**Hand-over note: visit to the regional pest-control and volunteer fire brigade pool**

They need a multirotor drone that treats wasp and hornet nests on masts, gables and high branches. Today people go up on ladders and lifts. They want 60 a year across the region.

**The work**
- Tank for 10 litres (10 kg) of water-based insecticide. A normal nest takes 2 litres.
- An aimed stream that leaves the aircraft at least 350 mm ahead of the foremost blade tip, clear of the rotor wash.
- It must also wet a strip below it, left and right separately, for hedges and ground nests.
- The pilot stands on the ground and must see the aim point, the distance and the amount sprayed.
- At least 8 minutes of hover with 2 litres aboard and a fifth of the charge left.
- One dead motor must still leave a controlled way down.

**Size and handling**
- No wider than 2.3 m in flight, because they work between trees and buildings.
- Stowed in one piece in a van bay 3.0 m long, 1.2 m wide and 0.9 m high.
- Two people lift it: 25 kg at most, batteries in, tank empty.
- It starts from a level board, 700 mm square, which they lay out.
- Stowing and battery changes without tools.

**What it must take**
- Their own packs: 6S, 22.2 V, 16 Ah, 76 x 190 x 65 mm, 1.95 kg.
- Light rain, spray mist and a firm landing.

Their equipment officers do the repairs on a bench with hex keys, spanners, a drill, a saw and a riveter.

**Our side:** a light-aircraft and equipment works with machining, sheet, tube, composite and plastics shops, and outside suppliers for castings, mouldings, forgings, extrusions, coatings and electronics.

**Design reasoning**

**Loads to design for**

My first mass budget is 19.7 kg dry. With an aluminium structure I now estimate 22.6 kg, so I size for 32.6 kg with 10 kg in the tank.

- Hover: 32.6 x 9.81 = 320 N.
- Firm landing: 2 g on two feet, 320 N each.
- Knock on the spray head: 50 N.

**Decisions**

1. **Six rotors of 610 mm.** Four rotors with the same disc area would need 747 mm propellers and would be narrower, but a dead motor brings a quadcopter down. With six, the opposite rotor is throttled back and four carry on. At 24.6 kg (2 litres) that is 60 N each, or about 1.7 N m against 1.8 N m rated. With a full tank it is 80 N and about 2.25 N m, above the rating but below the 3 N m peak, so the pilot must land at once. Heading control has to be given up. The motors sit on a 703.5 mm radius, which leaves 93 mm between discs; 711 mm propellers would overlap there.

2. **Direct-drive outrunners.** Ideal hover power for 320 N over 1.75 m² of disc is 2.8 kW, so at 60% overall efficiency it is 4.6 kW. Each rotor then needs about 1.5 N m; the motor gives 1.8 N m rated and 3 N m peak. Peak torque doubles the thrust, to about 107 N per arm. Two 6900 bearings carry each shaft. A spacer between their inner rings keeps the shaft screw's pull off the balls.

3. **Two customer packs in series.** At 44.4 V a full-load hover draws 4,600 / 44.4 = 104 A. In parallel, at 22.2 V, it would be 207 A. Full thrust takes an estimated 280 A for seconds, so the main fuse is a slow 200 A type and the flight controller holds the lasting draw to 170 A.

4. **The stream starts on a boom.** A nozzle under the middle of the body would send its stream more than 900 mm close between the washes of the two front rotors. The jet therefore sits in a head on two 25 x 1.2 mm aluminium poles. A single pole would run down the middle, where tank, pump and packs belong. Two poles 326 mm apart pass outside the 294 mm tank and resist twist. The pilot aims with the whole aircraft, helped by a camera, a laser and a range finder in the head.

5. **A crossbar as counterweight.** The head's 1.2 kg at 1.23 m would shift the balance by 1.48 / 24.6 = 60 mm. A 720 mm stainless tube of about 0.63 kg, 1,243 mm behind the centre, works against it together with the pump and filler. The poles slide in their clamps for the final trim.

6. **Tank under the centre, packs in its top.** The tank lies between the legs, so emptying it hardly moves the balance. It is rotomoulded HDPE, 3 mm thick, and holds 10.7 litres. At 60 a year a blow-moulding tool isn't justified, and a welded sheet tank would have long seams. A trough in its top takes the battery tray. The packs slide in from the front against a rear lip, and one buckled strap holds them.

7. **A body of two 2 mm plates, 40 mm apart.** Each arm is clamped at radii of 170 and 230 mm. At peak thrust the outer clamp sees 107 x 533.5 / 60 = 950 N. Carbon plates would be lighter, but aluminium should stay within the lifting limit (an estimated 22.6 of 25 kg, to be weighed) and can be sawn and drilled on the customer's bench.

8. **Arms that fold sideways.** Plug-off arms would mean six loose pieces and exposed connectors. Here each arm swings 100° about a vertical axis, 262 mm from the centre. A hand-turned sleeve locks it, with eight turns of 1.5 mm pitch. The leads cross the axis between two short pins, so nothing is unplugged. Rubber rings hold the folded arm with an estimated 3 N m. The 30 x 1 mm tube sees 107 N x 371.5 mm = 40 N m where it leaves the knuckle. With a section modulus of 639 mm³ that is 62 MPa, about a quarter of 6061-T6's yield.

9. **Splayed tube legs.** The 20 x 2 mm legs turn out by 50° at the knee. A 320 N landing load acts 185 mm from the upright: 59 N m over 464 mm³ gives 127 MPa in the plain tube, and about 155 MPa across the bolt hole at the pole clamp. The tank's bearers, the poles and the pump deck all hang on these legs.

10. **One pump, three valves.** The pump is rated 5 L/min open and 0.35 MPa. A flowmeter follows it, then valves for left lances, right lances and head. At 0.1 MPa the 2 mm jet would leave at about 14 m/s and pass 2.7 L/min. Four drop tubes under the motors carry the downward nozzles and fold by 75°.

**How it is made at 60 a year**

- *Plates, shelf, pump deck, battery tray, head box and lid:* laser-cut aluminium, folded where needed. Corner reliefs and press-in nuts suit thin sheet.
- *Clamps, motor mounts, hubs:* milled 6061, mostly from one or two sides.
- *Arm roots, knuckles, sleeves, motor bases, bells:* turned first, then milled or jig-drilled.
- *Arms, bearers, drop tubes, crossbar:* sawn tube. Legs and poles are bent.
- *Covers, side walls, saddles, cores:* printed PA12, with no tooling.
- *Canopy:* vacuum-formed ABS, trimmed on a router.
- *Seals, mats and pads:* cut flat from foam or EPDM.
- *Bought:* motor kits, blades, speed controllers, bearings, pump, valves, nozzles, avionics, stop switch, connectors, hose and fasteners.

**Leads and hoses**

- Motor leads run inside the arms to a speed controller under each motor.
- Membrane grommets and bungs close the electronics bay.
- Hoses are clipped under the arms. The head's hose follows one pole and its leads the other.
- Leads to the head's lid have a loop, so the lid lifts off.

**Assembly and service**

1. Stand up the legs; add cross tube, loaded pump deck, bearers and tank brackets.
2. Lower in the tank, then the body with its electronics and battery tray.
3. Build the arms with their motors and pin them to the roots; draw in leads and hoses.
4. Fit canopy and propellers.
5. Clamp the poles; add crossbar, head and lid.
6. Slide in the packs and trim the balance.

The canopy's six screws open the bay. The tank outlet and its strainer unscrew through a hatch in the pump deck. The arm tube is bonded and riveted to its knuckle, so a bent arm is exchanged with its knuckle at the two fold pins.

**Check against the brief**

| Target | Verdict |
|---|---|
| 10 litres | Met: 10.7 litres to the brim |
| Stream 350 mm ahead of the blades | Met: 438 mm as drawn; trimming may slide the poles back by 87 mm at most |
| Strip below, left and right | Layout met; pattern to be tested |
| Aim, distance and amount shown | Sensors and transmitters fitted; the pilot's receiver and screen aren't in the model yet and must be chosen; to be tested in flight |
| 8 minutes with 2 litres | Estimated 11 minutes (12.8 Ah at 70 A); to be tested |
| One dead motor | To be tested; heading is lost, and the buyer must say whether that still counts as controlled |
| 2.3 m wide in flight | Met: 2.02 m |
| Van bay 3.0 x 1.2 x 0.9 m | Met: about 2.62 x 1.03 x 0.76 m, boom on |
| 25 kg dry | Estimated 22.6 kg; to be weighed |
| 700 mm board | Met: 557 mm over the feet |
| No tools to stow or change packs | Met: sleeves, friction joints, strap and plugs |
| Customer's packs | Size met: two fit the tray. Ask the buyer whether they give 170 A lastingly and 280 A for seconds, and can take the 300 A plugs |
| Rain and mist | To be tested |
| Firm landing | Leg: 155 MPa against about 240 MPa yield; the peak at the hole's edge is still to be worked out, and a drop to be tested |
| Bench repair | Met for bolted pieces. Open for whole arms: the fold pins' clips need pliers or a flat blade, which aren't on the officers' list; agree on the tool or hold the pins with screws |

**Trade-offs and open points**

- The head clears the ground by 144 mm unloaded and about 135 mm with sag. It lies 989 mm ahead of the front feet, so about 7.8° nose-down touches it, and landings must be level. A hose loop under the body hangs lower still, about 30 mm up. A head that touches can tip the aircraft with its propellers turning, so the poles run level to the head. A droop of 4.5° would lower it by 890 x sin 4.5° = 70 mm and let it touch at about 3.5°. The tail's eye bolts, 135 mm up, touch at about 8° nose-up. Landings in wind have to be tested, and the danger of tipping stays open: if either end touches, the legs must become longer or stand wider.
- A sag near 9 mm suggests that the boom bounces at about 5 Hz. The flight controller must be tuned around that.
- A full tank cuts hover to about 7 minutes with the same reserve.
- The motors are open for cooling, so water passes through them and drains from the covers.
- The pilot disarms by radio. If that fails on the ground, a hand between live propellers to pull a pack's plug must not be the only way left. So a stop switch sits on top of the head, 400 mm from the nearest blade tip, and is reached from the front. Its button lies 6 mm below a guard ring. A press moves two contacts at once, which a broken or shorted lead can't copy. The flight controller stops the motors after one second's press, and only while the packs give less than 40 A. Even with an empty tank a hover takes about 60 A, so a knock in flight does nothing; in a steep descent, when the draw can fall lower, the ring and the second's delay guard against it. The stop has to be tested. It can't help if the flight controller itself hangs: then only a pack's plug is left. Nor does it work on the ground while the packs give 40 A or more, as when a tipped aircraft drives its propellers hard to right itself: then everyone must keep away until they slow down. Neither gap is closed: before release the design needs a cut-off that bypasses the flight controller, and one that stops a tipped aircraft at any current.

design.py (build123d, millimetres) builds the pieces and their assembly, and ends with product, the parts list, where each made piece names the folder of its shop programs. Its other words: bodies: what moves as one, the first standing still; joins: how the copies of a body hold; joints: a tree, each at 0 in the pose drawn; stops: copies that meet at the end of a range; cables: drawn only; order: each copy with the way it comes from, and how far; show: about six seconds of the product at work; carries: the load of its use; yearly: how many are made in a year; spec: the ratings, loads, sizes and flows of such a product; drives: what moves each axis; tools: tool points with their payload; balances: it walks, flies, swims or balances; tolerances: datums, sizes and fits that matter, by piece. Part 1 of 4:

FILE: design.py
"""Six-rotor wasp nest drone: a 10 litre sprayer with a two-pole boom that carries a spray head ahead of the rotors.

The head points to +y. Arm 1 points to +x and the others follow anticlockwise, seen from above.
Turned pieces are listed as outside and inside steps of (diameter, place along the axis).
"""

import functools
import math

from build123d import *


# Layout
ARMS = range(6)
ARM_STEP = 60
ARM_Z = 500
MOTOR_R = 703.5
PROP_R = 305
PROP_ANGLES = (19, -22, 43, -40, 98, 29)
LANCE_ARMS = (0, 3, 4, 5)
CONE_ARMS, FAN_ARMS = LANCE_ARMS[:2], LANCE_ARMS[2:]
LEAD_IN = 0.5
CLEAR = {3: 3.4, 4: 4.5, 5: 5.5, 6: 6.6, 8: 9}
CLINCH_HOLE = {3: 4.2, 4: 5.4}
COUNTERSINK = {4: 9.2}  # for ISO 10642

# Centre body
PLATE_T, BAY_H = 2, 40
PLATE_TIP, PLATE_TIP_W, PLATE_WAIST = 235.5, 54, 204
HATCH_APOTHEM, HATCH_CORNER = 120, 30
WALL_T, WALL_INSET, WALL_PEG_Y, WALL_PEG_X, WALL_PEG_D, WALL_PORT_D = 2, 1.5, 74, 205, 4, 5
CLAMP_RADII, CLAMP_T, CLAMP_W, CLAMP_PITCH, CLAMP_GAP = (170, 230), 8, 48, 39, 1
DOWEL_D, DOWEL_SEAT, DOWEL_HOLE = 4, 3.97, 4.1
GROMMET_HOLE = 20
LOWER_GROMMETS, BATTERY_GROMMETS, MAIN_LEAD_D = ((160, -70), (-160, -70)), ((100, 106), (-100, 106)), 9
SIDE_LEADS = (((3, 0, 3), (-3, 0, 3)), ((-4, -2.5, 4), (0.5, -5, 3), (4.5, -1.5, 3), (-3, 3.5, 4), (2.5, 4, 3), (0, 0, 2.4)))  # x, y, d in each lower grommet
UPPER_GROMMET, ROOF_LEAD_D, ROOF_LEAD_X = (15, -172), 3.5, 3
CANOPY_FLANGE, CANOPY_CORNER, CANOPY_SCREW_R, CANOPY_T, CANOPY_DRAWN_T = 142, 20, 152, 2, 1.8
CANOPY_ROWS = ((-1, 126, 40, 4), (15, 123, 44, 22), (30, 110, 48, 52), (42, 86, 48, 72), (49, 50, 36, 85))  # height, apothem, corner, slope
SEAL_T, SEAL_GAP, SEAL_APOTHEM, SEAL_SPACER_D = 3, 2, 124, 6
MAST_AT, MAST_D, MAST_WALL, MAST_L, MAST_SEAT, MAST_PILOT = (-190, 40), 10, 1.5, 200, 10, 14
MAST_POST_D, MAST_PORT_D, MAST_PORT_Z, MAST_TAP = 17, 11, -15, (12.5, 16)
RECEIVER_AT, RADIO_AT = (-52, -183), (100, -173)

# Electronics bay
BOARD_APOTHEM, BOARD_T, BOARD_LIFT, BOARD_HOLE_XY, BOARD_PAD_R = 70, 2, 6, 27, 60
SPACER_H, SHELF_T, SHELF_SIZE, SHELF_Y, DAMPER_T = 24, 1.5, (72, 98), -13, 5
CONTROLLER_SIZE, MODULE_SIZE, MODULE_Y = (56, 42, 16), (50, 24, 10), -47
XT60, XT60_PINS = (15.5, 8.2, 9), (7.2, 2.7)  # width, height and length of the body; pitch and hole of the pins
TERMINAL_X, TERMINAL_Y, TERMINAL_SIZE, TERMINAL_H, TERMINAL_TAP, TERMINAL_GRID, TERMINAL_PITCH, TERMINAL_HOLE = 12, 60, (16, 13), 14, 12.5, (6, 5), 2.54, 1.5
FUSE_PITCH, FUSE_TAB, LUG_T, LUG_L, LUG_AXIS, SENSOR_Y = 30, 0.8, 2.5, 30, 5.5, 66
AUX_R, AUX_ANGLES = 54, {"module": 30, "command": 150, "pump": 210, "valves": 330}

# Folding joint, measured from its pin
PIVOT_R, FOLD = 262, 100
TUBE_D, TUBE_WALL = 30, 1
ROOT_D, ROOT_BORE, ROOT_START, ROOT_HEAD, ROOT_CHEEK, ROOT_TIP, ROOT_SLOT, ROOT_FLAT = 40, 24, -102, -26, 11, 44, 25, 18.5
ROOT_SHANK_BORE, ROOT_STEP, ROOT_SLOT_END, ROOT_FLAT_L, SLOT_R = 26, -42, 18, 26, 5.5
CRADLE_D, CRADLE_PLAY, LIP_CHAMFER, LIP_START, LIP_TOOL_R = 34, 0.06, 0.8, 15, 2.3
BARREL_D, TONGUE_START, TONGUE_END, TONGUE_T, EAR_GAP, EAR_ROOT = CRADLE_D - CRADLE_PLAY, -11, 23, 24.7, 16, 15
BRAKE_RING, BRAKE_SEAT_D, BRAKE_SEAT = (18.5, 12, 1.5), 19, 1.05  # outside, bore and thickness; its seat in an ear
KNUCKLE_END, KNUCKLE_SEAT, KNUCKLE_BORE, STOP_RING_T, TUBE_RIVET_X, TUBE_RIVET_ANGLES = 70, 24, 15, 3, 30, (45, -45)
PLUG_WAY, PLUG_WAY_END, DRILL_POINT = 20, 14, 140  # drilled from the tube's seat into the gap between the ears, so that the XT60 plug passes
RIVET_HOLE, RIVET_L, RIVET_HEAD, RIVET_BULB = 4.1, 7, (8, 1.5), 5.5  # sealed blind rivet ISO 15973 4 x 8, as set
ROOT_STOP = -(BARREL_D / 2 - ROOT_D / 2 * math.cos(math.radians(FOLD))) / math.sin(math.radians(FOLD))
LOCK_THREAD, LOCK_PITCH, LOCK_TURNS, SLEEVE_D, SLEEVE_SKIRT, SLEEVE_NUT = 36, 1.5, 8, 45, 9, 14
PELLET_D, PELLET_L, PELLET_Z, PELLET_BITE = 4, 4.8, 5, 0.4
PIN_D, PIN_PLAY, PIN_HEAD = 8, 0.03, 12
ARM_LEADS, LEAD_FREE, LEAD_BOW = ((0, -2.6, 4.2), (0, 2.6, 4.2), (-4.2, 0, 2.4)), 22, 18  # y, z, d of minus, plus and signal; length that bends on each side; slack in the bay

# Motor pod, measured from the motor's axis and the arm's centre line
POD_R, POD_NECK, POD_NECK_W, POD_BLEND, POD_SPLIT, POD_TOP, POD_EDGE = 35, -85, 46, 12, 0.5, 19, 4
TUBE_END, CAP_SCREW_X, CAP_SCREW_Y, CAP_EAR, CAP_SEAT, KEY_X = -42, (-77, -50), 19, 7, 7.6, -63.5
POCKET_R, POCKET_BOSS_R, ESC_FLOOR, WIRE_WAY_W, WIRE_WAY_TOP, PHASE_X, PHASE_D = 32, 5.5, 14, 22, 10, 22.4, 11
ESC_SIZE, ESC_X, ESC_STACK, ESC_SCREW_Y = (42, 38), -4, 8, 16.2
BULLET_D, BULLET_PIN, BULLET_L, BULLET_PITCH, BULLET_Z = 4, 8, 10, 7.5, -6.5
MOTOR_SCREW_XY, COVER_SCREW_Y, COVER_DEPTH, COVER_T, COVER_SEAT = 14, 27, 24, 2, 6.5
COVER_DRAIN_D, COVER_DRAIN_PITCH = 5, (38, 20)
LAMP_SIZE, LAMP_Z, LAMP_HOOD = (30, 11), -8, 15
BASE_D, BASE_FOOT_D, BASE_UNDER, BASE_TOP, BASE_PILOT, BASE_VENT_D, BASE_VENT_R, BASE_VENT_STEP = 66, 48, 23, 26, 26, 7, 28, 24
BEARING_D, BEARING_BORE, BEARING_W, BEARING_Z = 22, 10, 6, (22, 43)  # 6900
BEARING_FLOAT, STACK_BAND = 0.2, 0.05  # room under the upper outer ring; plus or minus on each shoulder and each end of the spacer
STATOR_D, STATOR_BORE, STATOR_Z, STATOR_H, STATOR_TEETH, POLES = 62, 28, 31, 18, 24, 28
BELL_D, YOKE_BORE, YOKE_Z, BELL_UNDER, BELL_RIM, BELL_TOP, BELL_VENT_D, BELL_VENT_R = 70, 67, 30, 53.5, 56, 59, 10, 26
SHAFT_HEAD, SHAFT_HEAD_H, SHAFT_SHORT, RACE_D = 12, 3, 0.3, 13.4
HUB_T, HUB_BOSS_R, HUB_EYE_R, HUB_SCREW_Y, HUB_CAP_T, BLADE_PIVOT, BLADE_ROOT_T, BLADE_NECK_W, WASHER_T = 8, 14, 10, 10, 3, 26, 8, 20, 1
HUB_H = HUB_T + BLADE_ROOT_T + 2 * WASHER_T
SHOULDER_D, SHOULDER_L, SHOULDER_HEAD, SHOULDER_THREAD, SHOULDER_SEAT = 6, 16, (10, 4.5), (5, 9.5), (10.5, 4.6)  # ISO 7379 6 x 16
BLADE_SWING = 180 - math.degrees(math.asin((BLADE_NECK_W / 2 + HUB_BOSS_R) / BLADE_PIVOT))
BLADE_ROWS = ((44, 36, 6.5, 17), (62, 49, 6, 19), (85, 55, 5.4, 17), (125, 53, 4.5, 13), (180, 44, 3.5, 9.5), (235, 32, 2.5, 7.5), (265, 22, 1.8, 6.5),
              (PROP_R - BLADE_PIVOT, 11, 1.2, 6))  # place, chord, thickness, pitch angle

# Lances, measured from their pivots
LANCE_Z, LANCE_FOLD, LANCE_D, LANCE_WALL, LANCE_TOP, LANCE_L = -38, 75, 20, 1, -24, 196
LANCE_END = LANCE_TOP - LANCE_L
FORK_R, FORK_W, FORK_GAP, LANCE_EYE_R, LANCE_EYE_T, LANCE_PLUG = 15, 26, 13.6, 10, 12, 25
COVER_RIBS = ((20, 2 * COVER_SCREW_Y, 9), (60, 8, 7))  # length, width, height
SHROUD_R, SHROUD_MOUTH, NOZZLE_D, CONE_INLET_X = 32, 19, 22, -18.5
HOSE_D, SUCTION_D, ARM_CLIP_RADII = 8, 12, (420, 570)

# Landing gear
LEG_XY, LEG_D, LEG_WALL, LEG_TOP, KNEE_Z, KNEE_R, SPLAY, FOOT_L = 138, 20, 2, 505, 165, 80, 50, 8
KNEE_TANGENT = KNEE_R * math.tan(math.radians(SPLAY / 2))
SHIN_L = (KNEE_Z - LEG_D / 2) / math.cos(math.radians(SPLAY)) - FOOT_L
SOCKET_D, SOCKET_NECK, SOCKET_COLLAR, SOCKET_BOTTOM, SOCKET_BOLT_Z = 28, 25, 3, 452, 464
CROSS_Z, CROSS_D, CROSS_L, CROSS_WALL, SADDLE_WEB = 202, 16, 380, 2, 2
CROSS_OFFSET = (LEG_D + CROSS_D) / 2 + SADDLE_WEB
CROSS_Y = -LEG_XY + CROSS_OFFSET
U_BOLT_X, U_BOLT_L, SADDLE_SEAT = LEG_D / 2 + 2, 36, 2.5
BEARER_L = 2 * LEG_XY - LEG_D - 2
BLOCK_T, BLOCK_BACK, BLOCK_WAIST, BLOCK_H, BLOCK_FLANGE, BLOCK_SCREW_Z, POLE_CAP_R, POLE_CAP_T = 26, -30, 25, 46, 10, 17.5, 16.5, 16
BRACKET_Z, BRACKET_H, BRACKET_NOSE, BRACKET_NOSE_W = 330, 20, 21.5, 12

# Boom and head
POLE_X, POLE_Z, POLE_D, POLE_WALL, POLE_FLAT, POLE_DROOP, POLE_BEND_R = 163, 262, 25, 1.2, 300, 4.5, 200
POLE_TO_HEAD, POLE_IN_HEAD, POLE_TO_BAR, POLE_PAST_BAR = 890, 56, 948, 20
POLE_OFFSET = POLE_X - LEG_XY
CROSSBAR_L, CROSSBAR_WALL, CROSSBAR_DROP = 720, 1.5, POLE_D + SADDLE_WEB
HEAD_W, HEAD_TOP, HEAD_BOTTOM, HEAD_D, HEAD_T, HEAD_BEND_R, HEAD_RELIEF = 370, 115, -115, 78, 1, 1, 3
HEAD_BOLT_Y, HEAD_PORT_X, HEAD_PORT_Z, HEAD_PORT_D = (16, 42), 135, -20, 12
LID_D, LID_PLAY, LID_SCREW_X, LID_SCREW_Y = 18, 0.3, 120, 68
JET_X, LASER_X, LASER_PORT_X, LASER_PORT_D, JET_Z, JET_L, JET_D, STEM_HOLE = 0, -65, -125, 10, -88, 82, 28, 12.5
CAMERA_AT, CAMERA_PITCH, FINDER_AT = (-174, -69), 36, (35, -98)
HEAD_VALVE_AT, HEAD_MODULE_AT, HEAD_MODULE_SIZE = (70, 24), (-110, -40), (60, 44, 16)
STOP_AT = (0, 34)  # on the head's top
POLE_CLIP_PLACES, LEVEL_CLIP_Y = (15, 260, 505, 750), 206

# Tank
TANK_T, TANK_HALF, TANK_CHAMFER, TANK_CORNER = 3, (147, 165), (95, 92), 50
TANK_BOTTOM, TANK_PARTING, TANK_TOP, TANK_TAPER = POLE_Z + CROSS_D / 2, 372, 435, (12, 3)
SUMP_Y, SUMP_Z, SUMP_TOP, SUMP_FLOOR = -25, 245, (190, 220), (70, 70)
RECESS_W, RECESS_FRONT, RECESS_Z = 184, -108, 378
PROW_W, PROW_TOP, PROW_PARTING = 72, 428, 400
PROW_SIDE = ((-125, PROW_TOP), (-125, 296), (-170, 296), (-178, 352), (-274, 396), (-274, PROW_TOP))
FILLER_Y, FILLER_HOLE, FILLER_THREAD, FILLER_PITCH, FILLER_H, FILLER_BORE = -236, 48, 54, 2, 22.3, 42
TANK_CAP_D, TANK_CAP_Z, GASKET_T, VENT_HOLE, VENT_BORE = 64, (8, 24, 27), 2, 12, 8
OUTLET_HOLE, OUTLET_THREAD, OUTLET_H = 24, 16, 10

# Batteries
BATTERY_SIZE, MAT_SIZE, MAT_X = (76, 190, 65), (10, 170, 2), (10, 70)
PACK_LEAD_X, PACK_LEAD_Z, PULL_LOOP, PULL_LOOP_Z, PACK_PLUG = (29, 48), 14, (50, 28, 14), 33, (20, 66)
TRAY_T, TRAY_W, TRAY_L, TRAY_Z, TRAY_FLANGE, TRAY_STOP_H, TRAY_STOP_W = 1.5, 174, 182, 382, 22, 12, 120
TRAY_SCREW, STRAP_Y, STRAP_Z, STRAP_W, STRAP_T, TRIM_T, PAD_SIZE = (99, 60), 82, 56, 20, 1.5, 1.5, (140, 30, 6)
GUIDE_T, GUIDE_LEG, GUIDE_WEB, GUIDE_PLAY, GUIDE_LEAD_IN = 16, 16, 3, 0.5, (7, 1.5)
GUIDE_LAND, GUIDE_BOND = 40, 1
TRAY_H = ARM_Z - BAY_H / 2 - PLATE_T - TRAY_Z

# Pump deck
DECK_T, DECK_FRONT, DECK_WING, DECK_TAIL_W, DECK_BOLT_X, DECK_TAIL_BOLT_X = 2, -212, 120, 76, 60, 24
DECK_Z, DECK_BACK, DECK_HATCH_D = CROSS_Z + CROSS_D / 2, LEG_XY - CROSS_D / 2, 62
DECK_TAIL_H = POLE_Z + 6 - DECK_Z
PUMP_Y, PUMP_AXIS_H, PUMP_FEET = -178, 29, ((-85, -18), (-85, 18), (-40, -18), (-40, 18))
METER_Y, METER_DROP, VALVE_X, VALVE_Y, VALVE_DROP, UNIT_PITCH = -168, 28, 100, -80, 20, 20
RADAR_Y, RADAR_PITCH, TEE_OFFSET, TEE_Z, LEG_CLIP_Z = 45, 50, 22, 432, 404
COUPLING_AT, BRANCH_AT, BRANCH_ANGLE, DRAIN_DROP = (-40, 138, 82), (-60, 138, 182), 35, 85

UP = (Align.CENTER, Align.CENTER, Align.MIN)
DOWN = (Align.CENTER, Align.CENTER, Align.MAX)
SIDES = (1, -1)
CORNERS = ((1, 1), (-1, 1), (-1, -1), (1, -1))


# ---------------------------------------------------------------- sketches and features in common

def polar(r, degrees):
    return r * math.cos(math.radians(degrees)), r * math.sin(math.radians(degrees))


def turn(point, degrees):
    c, s = polar(1, degrees)
    return point[0] * c - point[1] * s, point[0] * s + point[1] * c


def rod(d, start, way, length, mode=Mode.ADD):
    with Locations(Plane(start, z_dir=way)):
        Cylinder(d / 2, length, align=UP, mode=mode)


def drill(d, start, way, depth):
    rod(d, start, way, depth, Mode.SUBTRACT)


def half_section(outside, inside=(), plane=Plane.XZ):
    """Half the section of a turned piece; it revolves about the plane's y."""
    inside = inside or [(0, outside[0][1]), (0, outside[-1][1])]
    with BuildSketch(plane) as section:
        Polygon(*[(d / 2, z) for d, z in (*outside, *inside[::-1])], align=None)
    return section.sketch


ALONG_X = Plane((0, 0, 0), x_dir=(0, 1, 0), z_dir=(0, 0, -1))


def ring(d, bore, plane=Plane.XY):
    with BuildSketch(plane) as section:
        Circle(d / 2)
        Circle(bore / 2, mode=Mode.SUBTRACT)
    return section.sketch


def hexagon(apothem, corner, z=0):
    with BuildSketch(Plane.XY.offset(z)) as section:
        RegularPolygon(apothem, 6, major_radius=False)
        fillet(section.vertices(), corner)
    return section.sketch


def near(vertices, *points):
    return [v for v in vertices if any(math.dist((v.X, v.Y), p) < 0.01 for p in points)]


def folded(points, thickness, radius, plane):
    """The section of bent sheet; the points run along its outer face, and the sheet lies to their left."""
    ways = [(Vector(b) - Vector(a)).normalized() for a, b in zip(points, points[1:])]
    lefts = [Vector(-w.Y, w.X) * thickness for w in ways]
    inner = [Vector(points[0]) + lefts[0], *(Vector(p) + a + b for p, a, b in zip(points[1:], lefts, lefts[1:])), Vector(points[-1]) + lefts[-1]]
    inner = [(p.X, p.Y) for p in inner]
    with BuildSketch(plane) as section:
        Polygon(*points, *inner[::-1], align=None)
        for k in range(1, len(points) - 1):
            to_left = ways[k - 1].cross(ways[k]).Z > 0
            fillet(near(section.vertices(), inner[k] if to_left else points[k]), radius)
            fillet(near(section.vertices(), points[k] if to_left else inner[k]), radius + thickness)
    return section.sketch


# ---------------------------------------------------------------- centre body

CLAMP_SCREWS = [turn((r, s * CLAMP_PITCH / 2), k * ARM_STEP) for k in ARMS for r in CLAMP_RADII for s in SIDES]
WALL_PEGS = [turn((WALL_PEG_X, s * WALL_PEG_Y), (k + 0.5) * ARM_STEP) for k in ARMS for s in SIDES]
CANOPY_SCREWS = [polar(CANOPY_SCREW_R, k * ARM_STEP) for k in ARMS]
LEGS = [(a * LEG_XY, b * LEG_XY) for a, b in CORNERS]
BOARD_HOLES = [(a * BOARD_HOLE_XY, b * BOARD_HOLE_XY) for a, b in CORNERS]
TERMINALS = [(TERMINAL_X, TERMINAL_Y), (-TERMINAL_X, TERMINAL_Y), (TERMINAL_X, TERMINAL_Y - FUSE_PITCH)]  # plus, minus, fused plus
TERMINAL_PINS = [(p.position.X, p.position.Y) for p in GridLocations(TERMINAL_PITCH, TERMINAL_PITCH, *TERMINAL_GRID)]
TRAY_SCREWS = [(a * TRAY_SCREW[0], b * TRAY_SCREW[1]) for a, b in CORNERS]
SIDE_END = turn((PLATE_TIP, PLATE_TIP_W / 2), -ARM_STEP / 2)
SIDE_R = (SIDE_END[1] ** 2 + (SIDE_END[0] - PLATE_WAIST) ** 2) / (2 * (SIDE_END[0] - PLATE_WAIST))


def plate_outline():
    with BuildSketch() as outline:
        with BuildLine():
            for k in ARMS:
                a, b = (turn((PLATE_TIP, s * PLATE_TIP_W / 2), k * ARM_STEP) for s in (-1, 1))
                Line(a, b)
                ThreePointArc(b, polar(PLATE_WAIST, (k + 0.5) * ARM_STEP), turn(a, ARM_STEP))
        make_face()
        fillet(outline.vertices(), 4)
        with Locations(*CLAMP_SCREWS):
            Circle(CLEAR[4] / 2, mode=Mode.SUBTRACT)
        with Locations(*WALL_PEGS):
            Circle(WALL_PEG_D / 2 + 0.2, mode=Mode.SUBTRACT)
    return outline.sketch


def make_lower_plate():
    with BuildPart() as plate:
        extrude(plate_outline(), PLATE_T, dir=(0, 0, 1))
        for places, d in ((LEGS, SOCKET_NECK + 0.3), (BOARD_HOLES, CLINCH_HOLE[3]), (TRAY_SCREWS, CLINCH_HOLE[4]), (LOWER_GROMMETS + BATTERY_GROMMETS, GROMMET_HOLE),
                          ([MAST_AT], CLEAR[6])):
            with Locations(*places):
                Hole(d / 2)
    return plate.part


def make_upper_plate():
    with BuildPart() as plate:
        extrude(plate_outline(), PLATE_T, dir=(0, 0, 1))
        extrude(hexagon(HATCH_APOTHEM, HATCH_CORNER), PLATE_T, mode=Mode.SUBTRACT)
        for places, d in ((LEGS, CLEAR[6]), (CANOPY_SCREWS, CLINCH_HOLE[3]), ([MAST_AT], MAST_PILOT + 0.3), ([UPPER_GROMMET], GROMMET_HOLE)):
            with Locations(*places):
                Hole(d / 2)
    return plate.part


def make_side_wall():
    reach = turn((PLATE_TIP + 20, CLAMP_W / 2 + 0.5), -ARM_STEP / 2)
    with BuildPart() as wall:  # bedded in silicone, which also closes the gaps at the outer clamps; the bead is left out
        with BuildSketch():
            with Locations((PLATE_WAIST + SIDE_R, 0)):
                Circle(SIDE_R + WALL_INSET + WALL_T)
                Circle(SIDE_R + WALL_INSET, mode=Mode.SUBTRACT)
            Polygon((CLAMP_W + 1, 0), reach, (reach[0], -reach[1]), align=None, mode=Mode.INTERSECT)
            with Locations(*[(WALL_PEG_X, s * WALL_PEG_Y) for s in SIDES]):
                Circle(WALL_PEG_D + 0.5)
        extrude(amount=BAY_H / 2, both=True)
        with Locations(*[(WALL_PEG_X, s * WALL_PEG_Y) for s in SIDES]):
            Cylinder(WALL_PEG_D / 2, BAY_H + 2 * PLATE_T)
        chamfer(wall.edges().group_by(Axis.Z)[0] + wall.edges().group_by(Axis.Z)[-1], LEAD_IN)
        drill(WALL_PORT_D, (PLATE_WAIST, 0, 0), (-1, 0, 0), 10)  # for a light's lead, or a vent for the barometer
    return wall.part


def make_arm_clamp():
    with BuildPart() as clamp:
        with BuildSketch() as outline:
            with Locations((0, CLAMP_GAP / 2)):
                Rectangle(CLAMP_W, (BAY_H - CLAMP_GAP) / 2, align=(Align.CENTER, Align.MIN))
            fillet(outline.vertices(), 1.5)
            Circle(TUBE_D / 2, mode=Mode.SUBTRACT)
        extrude(amount=CLAMP_T / 2, both=True)
        for x, d in ((-CLAMP_PITCH / 2, CLEAR[4]), (0, DOWEL_SEAT), (CLAMP_PITCH / 2, CLEAR[4])):
            drill(d, (x, 0, 0), (0, 1, 0), BAY_H / 2)
    return clamp.part


def canopy_form(skin=0, flange=0):
    """The dome on its flange, as the tool has it, or one skin further out."""
    with BuildPart() as form:
        loft([hexagon(apothem + polar(skin, slope)[0], corner + polar(skin, slope)[0], z + polar(skin, slope)[1]) for z, apothem, corner, slope in CANOPY_ROWS])
        with BuildSketch(Plane.XY.offset(flange)):
            Rectangle(3 * CANOPY_FLANGE, 3 * CANOPY_FLANGE)
        extrude(amount=-10)
        fillet(form.faces().filter_by(Axis.Z).sort_by(Axis.Z)[1].inner_wires()[0].edges(), 4 - skin)
    return form.part


def make_canopy():
    with BuildPart() as canopy:
        add(canopy_form(CANOPY_DRAWN_T, CANOPY_T))
        extrude(hexagon(CANOPY_FLANGE, CANOPY_CORNER), 100, mode=Mode.INTERSECT)
        add(canopy_form(), mode=Mode.SUBTRACT)
        with Locations(*CANOPY_SCREWS):
            Hole(CLEAR[3] / 2)
    return canopy.part


def make_canopy_seal():
    with BuildPart() as seal:  # closed-cell foam, which the spacers let the screws squeeze by a third
        extrude(hexagon(CANOPY_FLANGE, CANOPY_CORNER), SEAL_T)
        extrude(hexagon(SEAL_APOTHEM, CANOPY_ROWS[0][2]), SEAL_T, mode=Mode.SUBTRACT)
        with Locations(*CANOPY_SCREWS):
            Hole(SEAL_SPACER_D / 2)
    return seal.part


MAST_BASE, MAST_BORE, MAST_FLOOR = -BAY_H - PLATE_T, MAST_D - 2 * MAST_WALL, MAST_PORT_Z - 7
MAST_FOOT = ([(MAST_POST_D - 1, MAST_BASE), (MAST_POST_D, MAST_BASE + LEAD_IN), (MAST_POST_D, -PLATE_T), (MAST_PILOT, -PLATE_T), (MAST_PILOT, 24.5), (MAST_PILOT - 1, 25)],
             [(0, MAST_BASE), (0, MAST_FLOOR), (MAST_BORE, MAST_FLOOR), (MAST_BORE, MAST_SEAT), (MAST_D + 0.1, MAST_SEAT), (MAST_D + 0.1, 24.5), (MAST_D + 1.1, 25)])


def make_mast_foot():
    with BuildPart() as foot:  # a post that both plates hold
        revolve(half_section(*MAST_FOOT), Axis.Z)
        drill(6, (0, 0, MAST_BASE), (0, 0, 1), MAST_TAP[1])
        drill(MAST_PORT_D, (MAST_POST_D / 2, 0, MAST_PORT_Z), (-1, 0, 0), MAST_POST_D)
    return foot.part


def make_mast():
    with BuildPart() as mast:
        extrude(ring(MAST_D, MAST_BORE), MAST_L)
    return mast.part


def make_power_board():
    with BuildPart() as board:
        with BuildSketch():
            RegularPolygon(BOARD_APOTHEM, 12, major_radius=False, rotation=15)
            with Locations(*BOARD_HOLES):
                Circle(1.6, mode=Mode.SUBTRACT)
            with Locations(*[turn((BOARD_PAD_R, s * XT60_PINS[0] / 2), k * ARM_STEP) for k in ARMS for s in SIDES]):
                Circle(XT60_PINS[1] / 2, mode=Mode.SUBTRACT)
            with Locations(*TERMINALS), Locations(*TERMINAL_PINS):
                Circle(TERMINAL_HOLE / 2, mode=Mode.SUBTRACT)
        extrude(amount=BOARD_T)
    return board.part


def make_avionics_shelf():
    with BuildPart() as shelf:
        with BuildSketch():
            with Locations((0, SHELF_Y)):
                RectangleRounded(*SHELF_SIZE, 8)
            with Locations(*BOARD_HOLES):
                Circle(CLEAR[3] / 2, mode=Mode.SUBTRACT)
            with Locations((TERMINAL_X, TERMINAL_Y - FUSE_PITCH / 2)):  # the main fuse is changed through this notch
                SlotCenterToCenter(FUSE_PITCH, 14, rotation=90, mode=Mode.SUBTRACT)
        extrude(amount=SHELF_T)
    return shelf.part


def make_damping_pad():
    with BuildPart() as pad:
        with BuildSketch():
            RectangleRounded(CONTROLLER_SIZE[0] - 4, CONTROLLER_SIZE[1] - 4, 4)
            RectangleRounded(CONTROLLER_SIZE[0] - 24, CONTROLLER_SIZE[1] - 24, 4, mode=Mode.SUBTRACT)
        extrude(amount=DAMPER_T)
    return pad.part


# ---------------------------------------------------------------- folding arm

ARM_ROOT = ([(TUBE_D - 1, ROOT_START), (TUBE_D, ROOT_START + LEAD_IN), (TUBE_D, ROOT_HEAD), (ROOT_D, ROOT_HEAD), (ROOT_D, ROOT_TIP - 1), (ROOT_D - 1, ROOT_TIP)],
            [(ROOT_SHANK_BORE + 1, ROOT_START), (ROOT_SHANK_BORE, ROOT_START + LEAD_IN), (ROOT_SHANK_BORE, ROOT_STEP), (ROOT_BORE, ROOT_STEP + 2), (ROOT_BORE, ROOT_CHEEK),
             (CRADLE_D, ROOT_CHEEK), (CRADLE_D, ROOT_TIP)])
PLUG_WAY_CONE = (PLUG_WAY - KNUCKLE_BORE) / 2 / math.tan(math.radians(DRILL_POINT / 2))
ARM_KNUCKLE = ([(BARREL_D - 1, TONGUE_START), (BARREL_D, TONGUE_START + LEAD_IN), (BARREL_D, ROOT_TIP + 0.5), (LOCK_THREAD, ROOT_TIP + 1.5), (LOCK_THREAD, KNUCKLE_END - 1),
                (LOCK_THREAD - 2, KNUCKLE_END)],
               [(KNUCKLE_BORE, TONGUE_START), (KNUCKLE_BORE, PLUG_WAY_END - PLUG_WAY_CONE), (PLUG_WAY, PLUG_WAY_END), (PLUG_WAY, KNUCKLE_SEAT),
                (TUBE_D + 0.15, KNUCKLE_SEAT), (TUBE_D + 0.15, KNUCKLE_END - LEAD_IN), (TUBE_D + 1.15, KNUCKLE_END)])
LOCK_SLEEVE = ([(SLEEVE_D - 1, -SLEEVE_SKIRT), (SLEEVE_D, LEAD_IN - SLEEVE_SKIRT), (SLEEVE_D, SLEEVE_NUT - 5), (SLEEVE_D - 5, SLEEVE_NUT)],
               [(ROOT_D + 1.1, -SLEEVE_SKIRT), (ROOT_D + 0.1, LEAD_IN - SLEEVE_SKIRT), (ROOT_D + 0.1, 0), (LOCK_THREAD, 0), (LOCK_THREAD, SLEEVE_NUT)])
PIN_GROOVE = (6, EAR_GAP / 2 - 0.95, EAR_GAP / 2 - 0.2)  # for DIN 6799 6
PIN_END = PIN_GROOVE[1] - 1.25
PIN_RELIEF = (PIN_D - 0.6, ROOT_FLAT - 1.3, ROOT_FLAT)  # where the grinding wheel runs out
FOLD_PIN = ([(PIN_D - 0.6, PIN_END), (PIN_D - PIN_PLAY, PIN_END + 0.3), (PIN_D - PIN_PLAY, ROOT_FLAT), (PIN_HEAD, ROOT_FLAT), (PIN_HEAD, ROOT_FLAT + 2), (PIN_HEAD - 1, ROOT_FLAT + 2.5)], ())
ROOT_DOWEL_X = CLAMP_RADII[1] - PIVOT_R
ARM_TUBE_L = MOTOR_R + TUBE_END - PIVOT_R - KNUCKLE_SEAT
TUBE_RIVET_WAYS = [(0, *polar(1, angle)) for angle in TUBE_RIVET_ANGLES]
LIP_Z = CRADLE_D / 2 + LIP_CHAMFER - LIP_TOOL_R


def make_arm_root():
    with BuildPart() as root:  # a fork, and a cradle that the sleeve locks to the arm
        revolve(half_section(*ARM_ROOT, ALONG_X), Axis.X)
        with BuildSketch(Plane.XZ):
            with Locations(((ROOT_STOP + ROOT_SLOT_END) / 2, 0)):
                RectangleRounded(ROOT_SLOT_END - ROOT_STOP, ROOT_SLOT, SLOT_R)
            with Locations(*[(0, s * (ROOT_FLAT + 8)) for s in SIDES]):
                RectangleRounded(ROOT_FLAT_L, 16, SLOT_R)
        extrude(amount=ROOT_D, both=True, mode=Mode.SUBTRACT)
        with Locations((ROOT_CHEEK, 0, 0)):
            Box(ROOT_TIP, ROOT_D, 2 * ROOT_D, align=(Align.MIN, Align.MIN, Align.CENTER), mode=Mode.SUBTRACT)
        with BuildSketch(Plane.XZ), Locations(*[(ROOT_TIP, s * LIP_Z) for s in SIDES]):  # chamfers lead the barrel in
            SlotCenterToCenter(2 * (ROOT_TIP - LIP_START), 2 * LIP_TOOL_R)
        extrude(amount=2 * LIP_CHAMFER, taper=45, mode=Mode.SUBTRACT)
        Hole(PIN_D / 2)
        drill(DOWEL_HOLE, (ROOT_DOWEL_X, 0, 0), (0, 0, -1), TUBE_D)
    return root.part


def make_arm_knuckle():
    with BuildPart() as knuckle:  # two ears, each on its own pin, so that the leads pass through the axis; M36 x 1.5 for the sleeve
        revolve(half_section(*ARM_KNUCKLE, ALONG_X), Axis.X)
        with BuildSketch(Plane.XZ):
            with Locations((EAR_ROOT - 20, 0)):
                RectangleRounded(40, EAR_GAP, SLOT_R)
            with Locations(*[(TONGUE_END - 25, s * (TONGUE_T / 2 + 10)) for s in SIDES]):
                RectangleRounded(50, 20, SLOT_R)
        extrude(amount=BARREL_D, both=True, mode=Mode.SUBTRACT)
        for s in SIDES:
            drill(BRAKE_SEAT_D, (0, 0, s * TONGUE_T / 2), (0, 0, -s), BRAKE_SEAT)
        Hole(PIN_D / 2)
        for way in TUBE_RIVET_WAYS:
            drill(RIVET_HOLE, (TUBE_RIVET_X, 0, 0), way, BARREL_D)
    return knuckle.part


def make_fold_brake():
    d, bore, thickness = BRAKE_RING
    with BuildPart() as brake:  # squeezed by a fifth between ear and cheek; a pair holds the folded arm with about 3 N m
        extrude(ring(d, bore), thickness)
    return brake.part


def make_lock_sleeve():
    with BuildPart() as sleeve:  # knurled; a pellet in its wall drags on the thread, so that it can't shake loose
        revolve(half_section(*LOCK_SLEEVE), Axis.Z)
        drill(PELLET_D + 0.1, (0, 0, PELLET_Z), (-1, 0, 0), SLEEVE_D)
    return sleeve.part


def make_stop_ring():
    with BuildPart() as stop:  # keeps the opened sleeve on its thread
        extrude(ring(ROOT_D, TUBE_D + 0.2), STOP_RING_T)
    return stop.part


def make_fold_pin():
    with BuildPart() as pin:  # hardened and ground
        revolve(half_section(*FOLD_PIN), Axis.Z)
        for d, low, high in (PIN_GROOVE, PIN_RELIEF):
            extrude(ring(PIN_D + 1, d, Plane.XY.offset(low)), high - low, mode=Mode.SUBTRACT)
    return pin.part


def make_arm_tube():
    with BuildPart() as tube:
        extrude(ring(TUBE_D, TUBE_D - 2 * TUBE_WALL, Plane.YZ), ARM_TUBE_L)
        drill(DOWEL_HOLE, (ARM_TUBE_L + KEY_X - TUBE_END, 0, 0), (0, 0, -1), TUBE_D)
        for way in TUBE_RIVET_WAYS:  # drilled in one jig with the key hole, so that the motor's axis is parallel to the fold's
            drill(RIVET_HOLE, (TUBE_RIVET_X - KNUCKLE_SEAT, 0, 0), way, TUBE_D)
    return tube.part


# ---------------------------------------------------------------- motor pod

MOTOR_SCREWS = [(a * MOTOR_SCREW_XY, b * MOTOR_SCREW_XY) for a, b in CORNERS]
CAP_SCREWS = [(x, s * CAP_SCREW_Y) for x in CAP_SCREW_X for s in SIDES]
COVER_SCREWS = [(0, s * COVER_SCREW_Y) for s in SIDES]
ESC_SCREWS = [(ESC_X, s * ESC_SCREW_Y) for s in SIDES]
HUB_SCREWS = [(0, s * HUB_SCREW_Y) for s in SIDES]
BLADE_PIVOTS = [(s * BLADE_PIVOT, 0) for s in SIDES]
BASE_VENTS = [polar(BASE_VENT_R, a) for a in range(BASE_VENT_STEP, 360, BASE_VENT_STEP)]
BELL_VENTS = [polar(BELL_VENT_R, a) for a in range(0, 360, 36)]
MOUNT_TAP, COVER_TAP = (10, 12.5), (8, 10.5)  # thread and hole depths
MOUNT_PILOT = BASE_PILOT + 0.05


def pod_outline(inset=0, z=0):
    with BuildSketch(Plane.XY.offset(z)) as outline:
        Circle(POD_R - inset)
        Rectangle(-POD_NECK, POD_NECK_W - 2 * inset, align=(Align.MAX, Align.CENTER))
        fillet(outline.vertices().filter_by_position(Axis.X, -POD_R, -1), POD_BLEND + inset)
    return outline.sketch


def pod_pocket():
    with BuildSketch() as pocket:
        Circle(POCKET_R)
        with Locations(*COVER_SCREWS):
            Circle(POCKET_BOSS_R, mode=Mode.SUBTRACT)
        fillet([v for v in pocket.vertices() if abs(v.Y) > COVER_SCREW_Y + 1], SLOT_R)
    return pocket.sketch


def make_motor_mount():
    with BuildPart() as mount:
        extrude(pod_outline(z=POD_SPLIT), POD_TOP - POD_SPLIT)
        fillet(mount.edges().group_by(Axis.Z)[-1].filter_by_position(Axis.X, POD_NECK + 1, POD_R + 1), POD_EDGE)
        drill(TUBE_D, (POD_NECK, 0, 0), (1, 0, 0), TUBE_END - POD_NECK)
        extrude(pod_pocket(), ESC_FLOOR, dir=(0, 0, 1), mode=Mode.SUBTRACT)
        with Locations((TUBE_END - 8, 0, 0)):
            Box(30, WIRE_WAY_W, WIRE_WAY_TOP, align=(Align.MIN, Align.CENTER, Align.MIN), mode=Mode.SUBTRACT)
        Hole(MOUNT_PILOT / 2)
        drill(PHASE_D, (PHASE_X, 0, 0), (0, 0, 1), POD_TOP)
        with Locations(Plane.XY.offset(ESC_FLOOR).rotated((180, 0, 0))), Locations(*MOTOR_SCREWS):
            CounterSinkHole(CLEAR[4] / 2, COUNTERSINK[4] / 2, POD_TOP - ESC_FLOOR, 90)
        with Locations(*ESC_SCREWS):
            Hole(3 / 2)
        for x, y in CAP_SCREWS:
            drill(4, (x, y, POD_SPLIT), (0, 0, 1), MOUNT_TAP[1])
        for x, y in COVER_SCREWS:
            drill(3, (x, y, POD_SPLIT), (0, 0, 1), COVER_TAP[1])
    return mount.part


def make_mount_cap():
    with BuildPart() as cap:
        with BuildSketch(Plane.YZ.offset(POD_NECK)) as outline:
            with Locations((0, -POD_SPLIT)):
                Rectangle(POD_NECK_W, POD_TOP - POD_SPLIT, align=(Align.CENTER, Align.MAX))
            fillet(outline.vertices().group_by(Axis.Y)[0], 17)
            Circle(TUBE_D / 2, mode=Mode.SUBTRACT)
        extrude(amount=TUBE_END - POD_NECK)
        for x, y in CAP_SCREWS:
            drill(CLEAR[4], (x, y, 0), (0, 0, -1), POD_TOP)
            with BuildSketch(Plane.XY.offset(-CAP_EAR)), Locations((x, y + math.copysign(3, y))):
                SlotCenterToCenter(6, CAP_SEAT, rotation=90)
            extrude(amount=-POD_TOP, mode=Mode.SUBTRACT)
        drill(4, (KEY_X, 0, 0), (0, 0, -1), POD_TOP)
    return cap.part


@functools.cache
def pod_bowl(inset):
    with BuildPart() as bowl:
        extrude(pod_outline(inset, POD_SPLIT), inset - COVER_DEPTH - POD_SPLIT)
        fillet(bowl.edges().group_by(Axis.Z)[0].filter_by_position(Axis.X, POD_NECK + 1, POD_R + 1), 9 - inset)
        split(bisect_by=Plane.YZ.offset(TUBE_END + 0.5 + inset))
    return bowl.part


@functools.cache
def make_pod_cover():
    with BuildPart() as cover:
        add(pod_bowl(0))
        with BuildSketch(Plane.YZ.offset(POD_R - 12)), Locations((0, LAMP_Z)):  # the lamp's hood
            RectangleRounded(LAMP_SIZE[0] + 5, LAMP_SIZE[1] + 5, 5)
        extrude(amount=LAMP_HOOD)
        add(pod_bowl(COVER_T), mode=Mode.SUBTRACT)
        with BuildSketch(Plane.YZ.offset(POD_R - 12)), Locations((0, LAMP_Z)):
            RectangleRounded(LAMP_SIZE[0] + 0.4, LAMP_SIZE[1] + 0.4, 3.2)
        extrude(amount=LAMP_HOOD, mode=Mode.SUBTRACT)
        drill(TUBE_D - 4, (TUBE_END, 0, 0), (1, 0, 0), 4)
        for x, y in COVER_SCREWS:
            rod(9, (x, y, POD_SPLIT), (0, 0, -1), COVER_DEPTH - 1)
            with Locations((x, math.copysign(POD_R - 3, y), POD_SPLIT)):
                Box(2, 4, COVER_DEPTH - 8, align=DOWN)
            drill(CLEAR[3], (x, y, POD_SPLIT), (0, 0, -1), COVER_DEPTH)
            drill(6.4, (x, y, POD_SPLIT - COVER_SEAT), (0, 0, -1), COVER_DEPTH)
        with BuildSketch(Plane.XY.offset(-COVER_DEPTH)), GridLocations(*COVER_DRAIN_PITCH, 2, 2):  # drains for the water that comes down through the open motor
            Circle(COVER_DRAIN_D / 2)
        extrude(amount=2 * COVER_T, mode=Mode.SUBTRACT)
    return cover.part


def lance_tongue(plane):
    with BuildSketch(plane) as outline:
        Circle(LANCE_EYE_R)
        Rectangle(2 * LANCE_EYE_R, FORK_R + 2, align=(Align.CENTER, Align.MAX))
    return outline.sketch


def make_lance_cover():
    pivot = Plane.XZ.shift_origin((0, 0, LANCE_Z))
    with BuildPart() as cover:  # the fork's pocket ends the lance's swing both ways
        add(make_pod_cover())
        with Locations((0, 0, COVER_T - COVER_DEPTH - 0.5)):  # ribs lead a knock on the lance to the screws and the rim
            for length, width, height in COVER_RIBS:
                Box(length, width, height + 0.5, align=UP)
        for x, y in COVER_SCREWS:
            drill(6.4, (x, y, POD_SPLIT - COVER_SEAT), (0, 0, -1), COVER_DEPTH)
        with BuildSketch(pivot):
            Circle(FORK_R)
            Rectangle(2 * FORK_R, -LANCE_Z - COVER_DEPTH + 1, align=(Align.CENTER, Align.MIN))
        extrude(amount=FORK_W / 2, both=True)
        with BuildSketch(pivot):
            Circle(LANCE_EYE_R + 0.3)
            for angle in (0, -LANCE_FOLD / 2, -LANCE_FOLD):
                Rectangle(2 * LANCE_EYE_R, 2 * FORK_R, rotation=angle, align=(Align.CENTER, Align.MAX))
        extrude(amount=FORK_GAP / 2, both=True, mode=Mode.SUBTRACT)
        drill(5.3, (0, -FORK_W, LANCE_Z), (0, 1, 0), 2 * FORK_W)
    return cover.part


TOWER_TOP, BEARING_SEAT, UPPER_SHOULDER = BEARING_Z[1] + BEARING_W, BEARING_D - 0.01, BEARING_Z[1] - BEARING_FLOAT
MOTOR_BASE = ([(BASE_PILOT - 1, POD_TOP - 2.5), (BASE_PILOT, POD_TOP - 2), (BASE_PILOT, POD_TOP), (BASE_FOOT_D, POD_TOP), (BASE_FOOT_D, BASE_UNDER), (BASE_D - 1, BASE_UNDER),
               (BASE_D, BASE_UNDER + LEAD_IN), (BASE_D, BASE_TOP), (STATOR_BORE + 4, BASE_TOP), (STATOR_BORE + 4, STATOR_Z), (STATOR_BORE - 0.06, STATOR_Z),
               (STATOR_BORE - 0.06, TOWER_TOP - LEAD_IN), (STATOR_BORE - 1.06, TOWER_TOP)],
              [(BEARING_SEAT + 1, POD_TOP - 2.5), (BEARING_SEAT, POD_TOP - 2), (BEARING_SEAT, BEARING_Z[0] + BEARING_W), (BEARING_D - 3, BEARING_Z[0] + BEARING_W),
               (BEARING_D - 3, UPPER_SHOULDER), (BEARING_SEAT, UPPER_SHOULDER), (BEARING_SEAT, TOWER_TOP - LEAD_IN), (BEARING_SEAT + 1, TOWER_TOP)])
BELL_BORE = 10.5
MOTOR_BELL = ([(RACE_D, TOWER_TOP), (RACE_D, TOWER_TOP + 1), (28, TOWER_TOP + 1), (28, BELL_UNDER), (YOKE_BORE - 1.06, BELL_UNDER), (YOKE_BORE - 0.06, BELL_UNDER + LEAD_IN),
               (YOKE_BORE - 0.06, BELL_RIM), (BELL_D, BELL_RIM), (BELL_D, BELL_RIM + 1), (40, BELL_TOP)],
              [(BELL_BORE, TOWER_TOP), (BELL_BORE, BELL_TOP)])
MOTOR_YOKE = ([(BELL_D - 1, YOKE_Z), (BELL_D, YOKE_Z + LEAD_IN), (BELL_D, BELL_RIM)], [(YOKE_BORE, YOKE_Z), (YOKE_BORE, BELL_RIM)])
BEARING_SPACER = ([(RACE_D, BEARING_Z[0] + BEARING_W), (RACE_D, BEARING_Z[1])], [(BEARING_BORE + 0.1, BEARING_Z[0] + BEARING_W), (BEARING_BORE + 0.1, BEARING_Z[1])])
SHAFT_END, SHAFT_TAP = BEARING_Z[0] + SHAFT_SHORT, (12.5, 16)
MOTOR_SHAFT = ([(BEARING_BORE - 0.8, SHAFT_END), (BEARING_BORE, SHAFT_END + 0.4), (BEARING_BORE, TOWER_TOP + 0.5), (BELL_BORE + 0.04, TOWER_TOP + 1.5), (BELL_BORE + 0.04, BELL_TOP),
                (SHAFT_HEAD - 0.04, BELL_TOP), (SHAFT_HEAD - 0.04, BELL_TOP + SHAFT_HEAD_H - LEAD_IN), (SHAFT_HEAD - 1.04, BELL_TOP + SHAFT_HEAD_H)], ())


def make_motor_base():
    with BuildPart() as base:  # seats for two 6900 bearings and the stator; the foot lifts the vents off the mount, so that they take air and drain
        revolve(half_section(*MOTOR_BASE), Axis.Z)  # the lower bearing locates the shaft; the upper one goes in as far as the spacer, clear of its shoulder
        for places, d in ((MOTOR_SCREWS, 4), (BASE_VENTS, BASE_VENT_D), ([(PHASE_X, 0)], PHASE_D)):
            with Locations(*places):
                Hole(d / 2)
    return base.part


def make_motor_bell():
    with BuildPart() as bell:
        revolve(half_section(*MOTOR_BELL), Axis.Z)
        for places, d in ((HUB_SCREWS, 4), (BELL_VENTS, BELL_VENT_D)):
            with Locations(*places):
                Hole(d / 2)
    return bell.part


def make_motor_yoke():
    with BuildPart() as yoke:
        revolve(half_section(*MOTOR_YOKE), Axis.Z)
    return yoke.part


def make_motor_shaft():
    with BuildPart() as shaft:  # its head takes the thrust and centres the propeller; it ends short, so that its screw clamps the inner rings
        revolve(half_section(*MOTOR_SHAFT), Axis.Z)
        drill(6, (0, 0, SHAFT_END), (0, 0, 1), SHAFT_TAP[1])
    return shaft.part


def make_bearing_spacer():
    with BuildPart() as spacer:  # keeps the shaft screw's pull off the balls
        revolve(half_section(*BEARING_SPACER), Axis.Z)
    return spacer.part


def hub_outline():
    lean = math.degrees(math.acos((HUB_BOSS_R + 1 - HUB_EYE_R) / BLADE_PIVOT))
    a, b = polar(HUB_BOSS_R + 1, lean), polar(HUB_EYE_R, lean)
    with BuildSketch() as outline:
        Circle(HUB_BOSS_R + 1)
        with Locations(*BLADE_PIVOTS):
            Circle(HUB_EYE_R)
        quarter = [(BLADE_PIVOT + b[0], b[1]), a]
        half = quarter + [(-x, y) for x, y in quarter[::-1]]
        Polygon(*half, *[(-x, -y) for x, y in half], align=None)
    return outline.sketch


def make_prop_hub():
    with BuildPart() as hub:  # the boss ends the blades' swing; hub and cap both carry each blade's shoulder screw, whose lock nut sets the friction
        extrude(hub_outline(), HUB_T)
        Cylinder(HUB_BOSS_R, HUB_H, align=UP)
        for places, d in (([(0, 0)], SHAFT_HEAD), (HUB_SCREWS, CLEAR[4])):
            with Locations(*places):
                Hole(d / 2)
        with Locations(Plane.XY.rotated((180, 0, 0))), Locations(*BLADE_PIVOTS):
            CounterBoreHole(SHOULDER_D / 2, SHOULDER_SEAT[0] / 2, SHOULDER_SEAT[1], HUB_T)
    return hub.part


def make_hub_cap():
    with BuildPart() as cap:
        extrude(hub_outline(), HUB_CAP_T)
        for places, d in ((HUB_SCREWS, CLEAR[4]), (BLADE_PIVOTS, SHOULDER_D)):
            with Locations(*places):
                Hole(d / 2)
    return cap.part


def make_blade_washer():
    with BuildPart() as washer:  # as wide as the blade's root, whose flapping moment it carries
        extrude(ring(BLADE_NECK_W, SHOULDER_D + 0.3), WASHER_T)
    return washer.part


def aerofoil(x, chord, thickness, pitch, camber):
    def point(t):
        along = (1 - math.cos(t)) / 2
        half = thickness / 2 * math.sin(t) * (1 + 8 * camber * math.cos(t))
        return turn((chord * (0.5 - 2 * camber - along), half + 4 * camber * chord * along * (1 - along) - camber * chord / 2), pitch)

    with BuildSketch(Plane.YZ.offset(x)) as section:
        with BuildLine():
            Spline(*[point(k * math.pi / 8) for k in range(16)], periodic=True)
        make_face()
    return section.sketch


@functools.cache
def make_blade_ccw():
    with BuildPart() as blade:
        loft([aerofoil(18, BLADE_NECK_W - 4, BLADE_ROOT_T - 2, 0, 0), aerofoil(29, BLADE_NECK_W + 2, BLADE_ROOT_T - 1, 8, 0.02), *(aerofoil(*row, 0.045) for row in BLADE_ROWS)])
        with BuildSketch() as root:
            Circle(BLADE_NECK_W / 2)
            Rectangle(26, BLADE_NECK_W, align=(Align.MIN, Align.CENTER))
            fillet(root.vertices().group_by(Axis.X)[-1], 5)
        extrude(amount=BLADE_ROOT_T / 2, both=True)
        Hole(SHOULDER_D / 2 + 0.025)
    return blade.part


def make_blade_cw():
    with BuildPart() as blade:
        add(mirror(make_blade_ccw(), Plane.XZ, mode=Mode.PRIVATE))
    return blade.part

# ---------------------------------------------------------------- lances

def make_lance_knuckle():
    with BuildPart() as knuckle:
        extrude(lance_tongue(Plane.XZ), LANCE_EYE_T / 2, both=True)
        plug = LANCE_D - 2 * LANCE_WALL - 0.3
        revolve(half_section([(plug - 2, LANCE_TOP - LANCE_PLUG), (plug, LANCE_TOP - LANCE_PLUG + 1), (plug, LANCE_TOP), (LANCE_D, LANCE_TOP), (LANCE_D + 4, LANCE_TOP + 2),
                              (LANCE_D + 4, -FORK_R - 1.5)]), Axis.Z)
        drill(5.3, (0, -FORK_W, 0), (0, 1, 0), 2 * FORK_W)
    return knuckle.part


def make_friction_washer():
    with BuildPart() as washer:  # squeezed by a fifth between tongue and fork
        extrude(ring(2 * LANCE_EYE_R - 1, 5.5), WASHER_T)
    return washer.part


def make_drop_tube():
    with BuildPart() as tube:
        extrude(ring(LANCE_D, LANCE_D - 2 * LANCE_WALL), LANCE_L)
    return tube.part


def make_nozzle_shroud():
    with BuildPart() as shroud:  # keeps the downwash off the spray cone
        Sphere(SHROUD_R)
        rod(LANCE_D + 5.5, (0, 0, 0), (0, 0, 1), SHROUD_R + 10)
        Sphere(SHROUD_R - 2, mode=Mode.SUBTRACT)
        drill(NOZZLE_D + 0.5, (0, 0, 0), (0, 0, 1), SHROUD_R - 2)
        split(bisect_by=Plane.XY.offset(-SHROUD_MOUTH))
        drill(LANCE_D + 0.3, (0, 0, 0), (0, 0, 1), 2 * SHROUD_R)
        drill(HOSE_D + 1, (CONE_INLET_X, 0, 0), (0, 0, 1), 2 * SHROUD_R)
    return shroud.part


# ---------------------------------------------------------------- landing gear

COLLAR_Z = ARM_Z - BAY_H / 2
LEG_SOCKET = ([(SOCKET_NECK - 1, SOCKET_BOTTOM), (SOCKET_NECK, SOCKET_BOTTOM + LEAD_IN), (SOCKET_NECK, COLLAR_Z), (SOCKET_D, COLLAR_Z), (SOCKET_D, COLLAR_Z + SOCKET_COLLAR),
               (SOCKET_NECK, COLLAR_Z + SOCKET_COLLAR), (SOCKET_NECK, ARM_Z + BAY_H / 2 - LEAD_IN), (SOCKET_NECK - 1, ARM_Z + BAY_H / 2)],
              [(LEG_D + 1.2, SOCKET_BOTTOM), (LEG_D + 0.2, SOCKET_BOTTOM + LEAD_IN), (LEG_D + 0.2, LEG_TOP), (6, LEG_TOP), (6, ARM_Z + BAY_H / 2)])
LEG_SOCKET = tuple([(d, z - ARM_Z) for d, z in steps] for steps in LEG_SOCKET)
LEG_HOLES = (SOCKET_BOLT_Z, BRACKET_Z, POLE_Z)
BOLT_HOLE = 4.2


def make_leg_socket():
    with BuildPart() as socket:
        revolve(half_section(*LEG_SOCKET), Axis.Z)
        drill(BOLT_HOLE, (0, -SOCKET_D, SOCKET_BOLT_Z - ARM_Z), (0, 1, 0), 2 * SOCKET_D)
    return socket.part


def leg(hand):
    """A leg that splays toward +x; its bolt holes lie 45 degrees to one side."""
    way = polar(1, hand * 45)
    with BuildPart() as part:
        with BuildLine(Plane.XZ) as path:
            out, down = polar(SHIN_L, 90 - SPLAY)
            FilletPolyline((0, LEG_TOP), (0, KNEE_Z), (out, KNEE_Z - down), radius=KNEE_R)
        sweep(ring(LEG_D, LEG_D - 2 * LEG_WALL, Plane.XY.offset(LEG_TOP)), path.line)
        for z in LEG_HOLES:
            drill(BOLT_HOLE, (-LEG_D * way[0], -LEG_D * way[1], z), (*way, 0), 2 * LEG_D)
    return part.part


def make_leg_a():
    return leg(1)


def make_leg_b():
    return leg(-1)


def make_bearer():
    with BuildPart() as bearer:
        extrude(ring(CROSS_D, CROSS_D - 2 * CROSS_WALL, Plane.YZ), BEARER_L / 2, both=True)
        for s in SIDES:
            drill(CLEAR[4], (s * DECK_TAIL_BOLT_X, -CROSS_D, 0), (0, 1, 0), 2 * CROSS_D)
    return bearer.part


U_BOLT_HOLES = [a * LEG_XY + b * U_BOLT_X for a, b in CORNERS]


def make_cross_tube():
    with BuildPart() as tube:
        extrude(ring(CROSS_D, CROSS_D - 2 * CROSS_WALL, Plane.YZ), CROSS_L / 2, both=True)
        for x in U_BOLT_HOLES:
            drill(CLEAR[4], (x, -CROSS_D, 0), (0, 1, 0), 2 * CROSS_D)
        for s in SIDES:
            drill(CLEAR[4], (s * DECK_BOLT_X, 0, -CROSS_D), (0, 0, 1), 2 * CROSS_D)
    return tube.part


def make_leg_saddle():
    with BuildPart() as saddle:  # a U-bolt draws this and the cross tube onto the leg, so that the leg has no hole at its knee
        with BuildSketch():
            RectangleRounded(2 * U_BOLT_X + 10, CROSS_D - 2, 3)
        extrude(amount=SADDLE_WEB / 2 + SADDLE_SEAT, both=True)
        drill(CROSS_D, (-2 * U_BOLT_X, 0, (CROSS_D + SADDLE_WEB) / 2), (1, 0, 0), 4 * U_BOLT_X)
        drill(LEG_D, (0, -CROSS_D, -(LEG_D + SADDLE_WEB) / 2), (0, 1, 0), 2 * CROSS_D)
        with Locations(*[(s * U_BOLT_X, 0) for s in SIDES]):
            Hole(CLEAR[4] / 2)
    return saddle.part


def make_tank_bracket():
    facing = math.degrees(math.atan2(TANK_HALF[0] - TANK_CHAMFER[0], TANK_HALF[1] - TANK_CHAMFER[1]))
    with BuildPart() as bracket:  # its nose faces a corner of the tank, and keeps it on the bearers; turned over, it serves the other hand
        with BuildSketch() as outline:
            Rectangle(BLOCK_T, BLOCK_T)
            Rectangle(BRACKET_NOSE, BRACKET_NOSE_W, rotation=facing, align=(Align.MAX, Align.CENTER))
            fillet(outline.vertices(), 2)
            Circle(LEG_D / 2 + 0.2, mode=Mode.SUBTRACT)
        extrude(amount=BRACKET_H / 2, both=True)
        drill(CLEAR[4], (0, -BLOCK_T / 2, 0), (0, 1, 0), BLOCK_T)
    return bracket.part


BLOCK_FACE = POLE_OFFSET - CLAMP_GAP / 2
BLOCK_TAP = (10, 12.5)


def make_pole_clamp():
    with BuildPart() as block:  # joins leg, bearer and pole
        with BuildSketch(Plane.XZ) as outline:
            with Locations((BLOCK_FACE, 0)):
                Rectangle(BLOCK_FACE - BLOCK_BACK, BLOCK_WAIST, align=(Align.MAX, Align.CENTER))
                Rectangle(BLOCK_FACE - BLOCK_FLANGE + 1, BLOCK_H, align=(Align.MAX, Align.CENTER))
            fillet([v for v in outline.vertices() if BLOCK_BACK < v.X < BLOCK_FACE - 1 and abs(v.Y) < BLOCK_H / 2 - 1], SLOT_R)
            fillet([v for v in outline.vertices() if abs(v.Y) > BLOCK_H / 2 - 0.1 or v.X < BLOCK_BACK + 0.1], 2)
            with Locations((POLE_OFFSET, 0)):
                Circle(POLE_D / 2, mode=Mode.SUBTRACT)
        extrude(amount=BLOCK_T / 2, both=True)
        Hole(LEG_D / 2 + 0.125)
        drill(CROSS_D + 0.25, (BLOCK_BACK, 0, 0), (1, 0, 0), -BLOCK_BACK - 1)
        drill(BOLT_HOLE, (0, -BLOCK_T, 0), (0, 1, 0), 2 * BLOCK_T)
        for s in SIDES:
            drill(4, (BLOCK_FACE, 0, s * BLOCK_SCREW_Z), (-1, 0, 0), BLOCK_TAP[1])
    return block.part
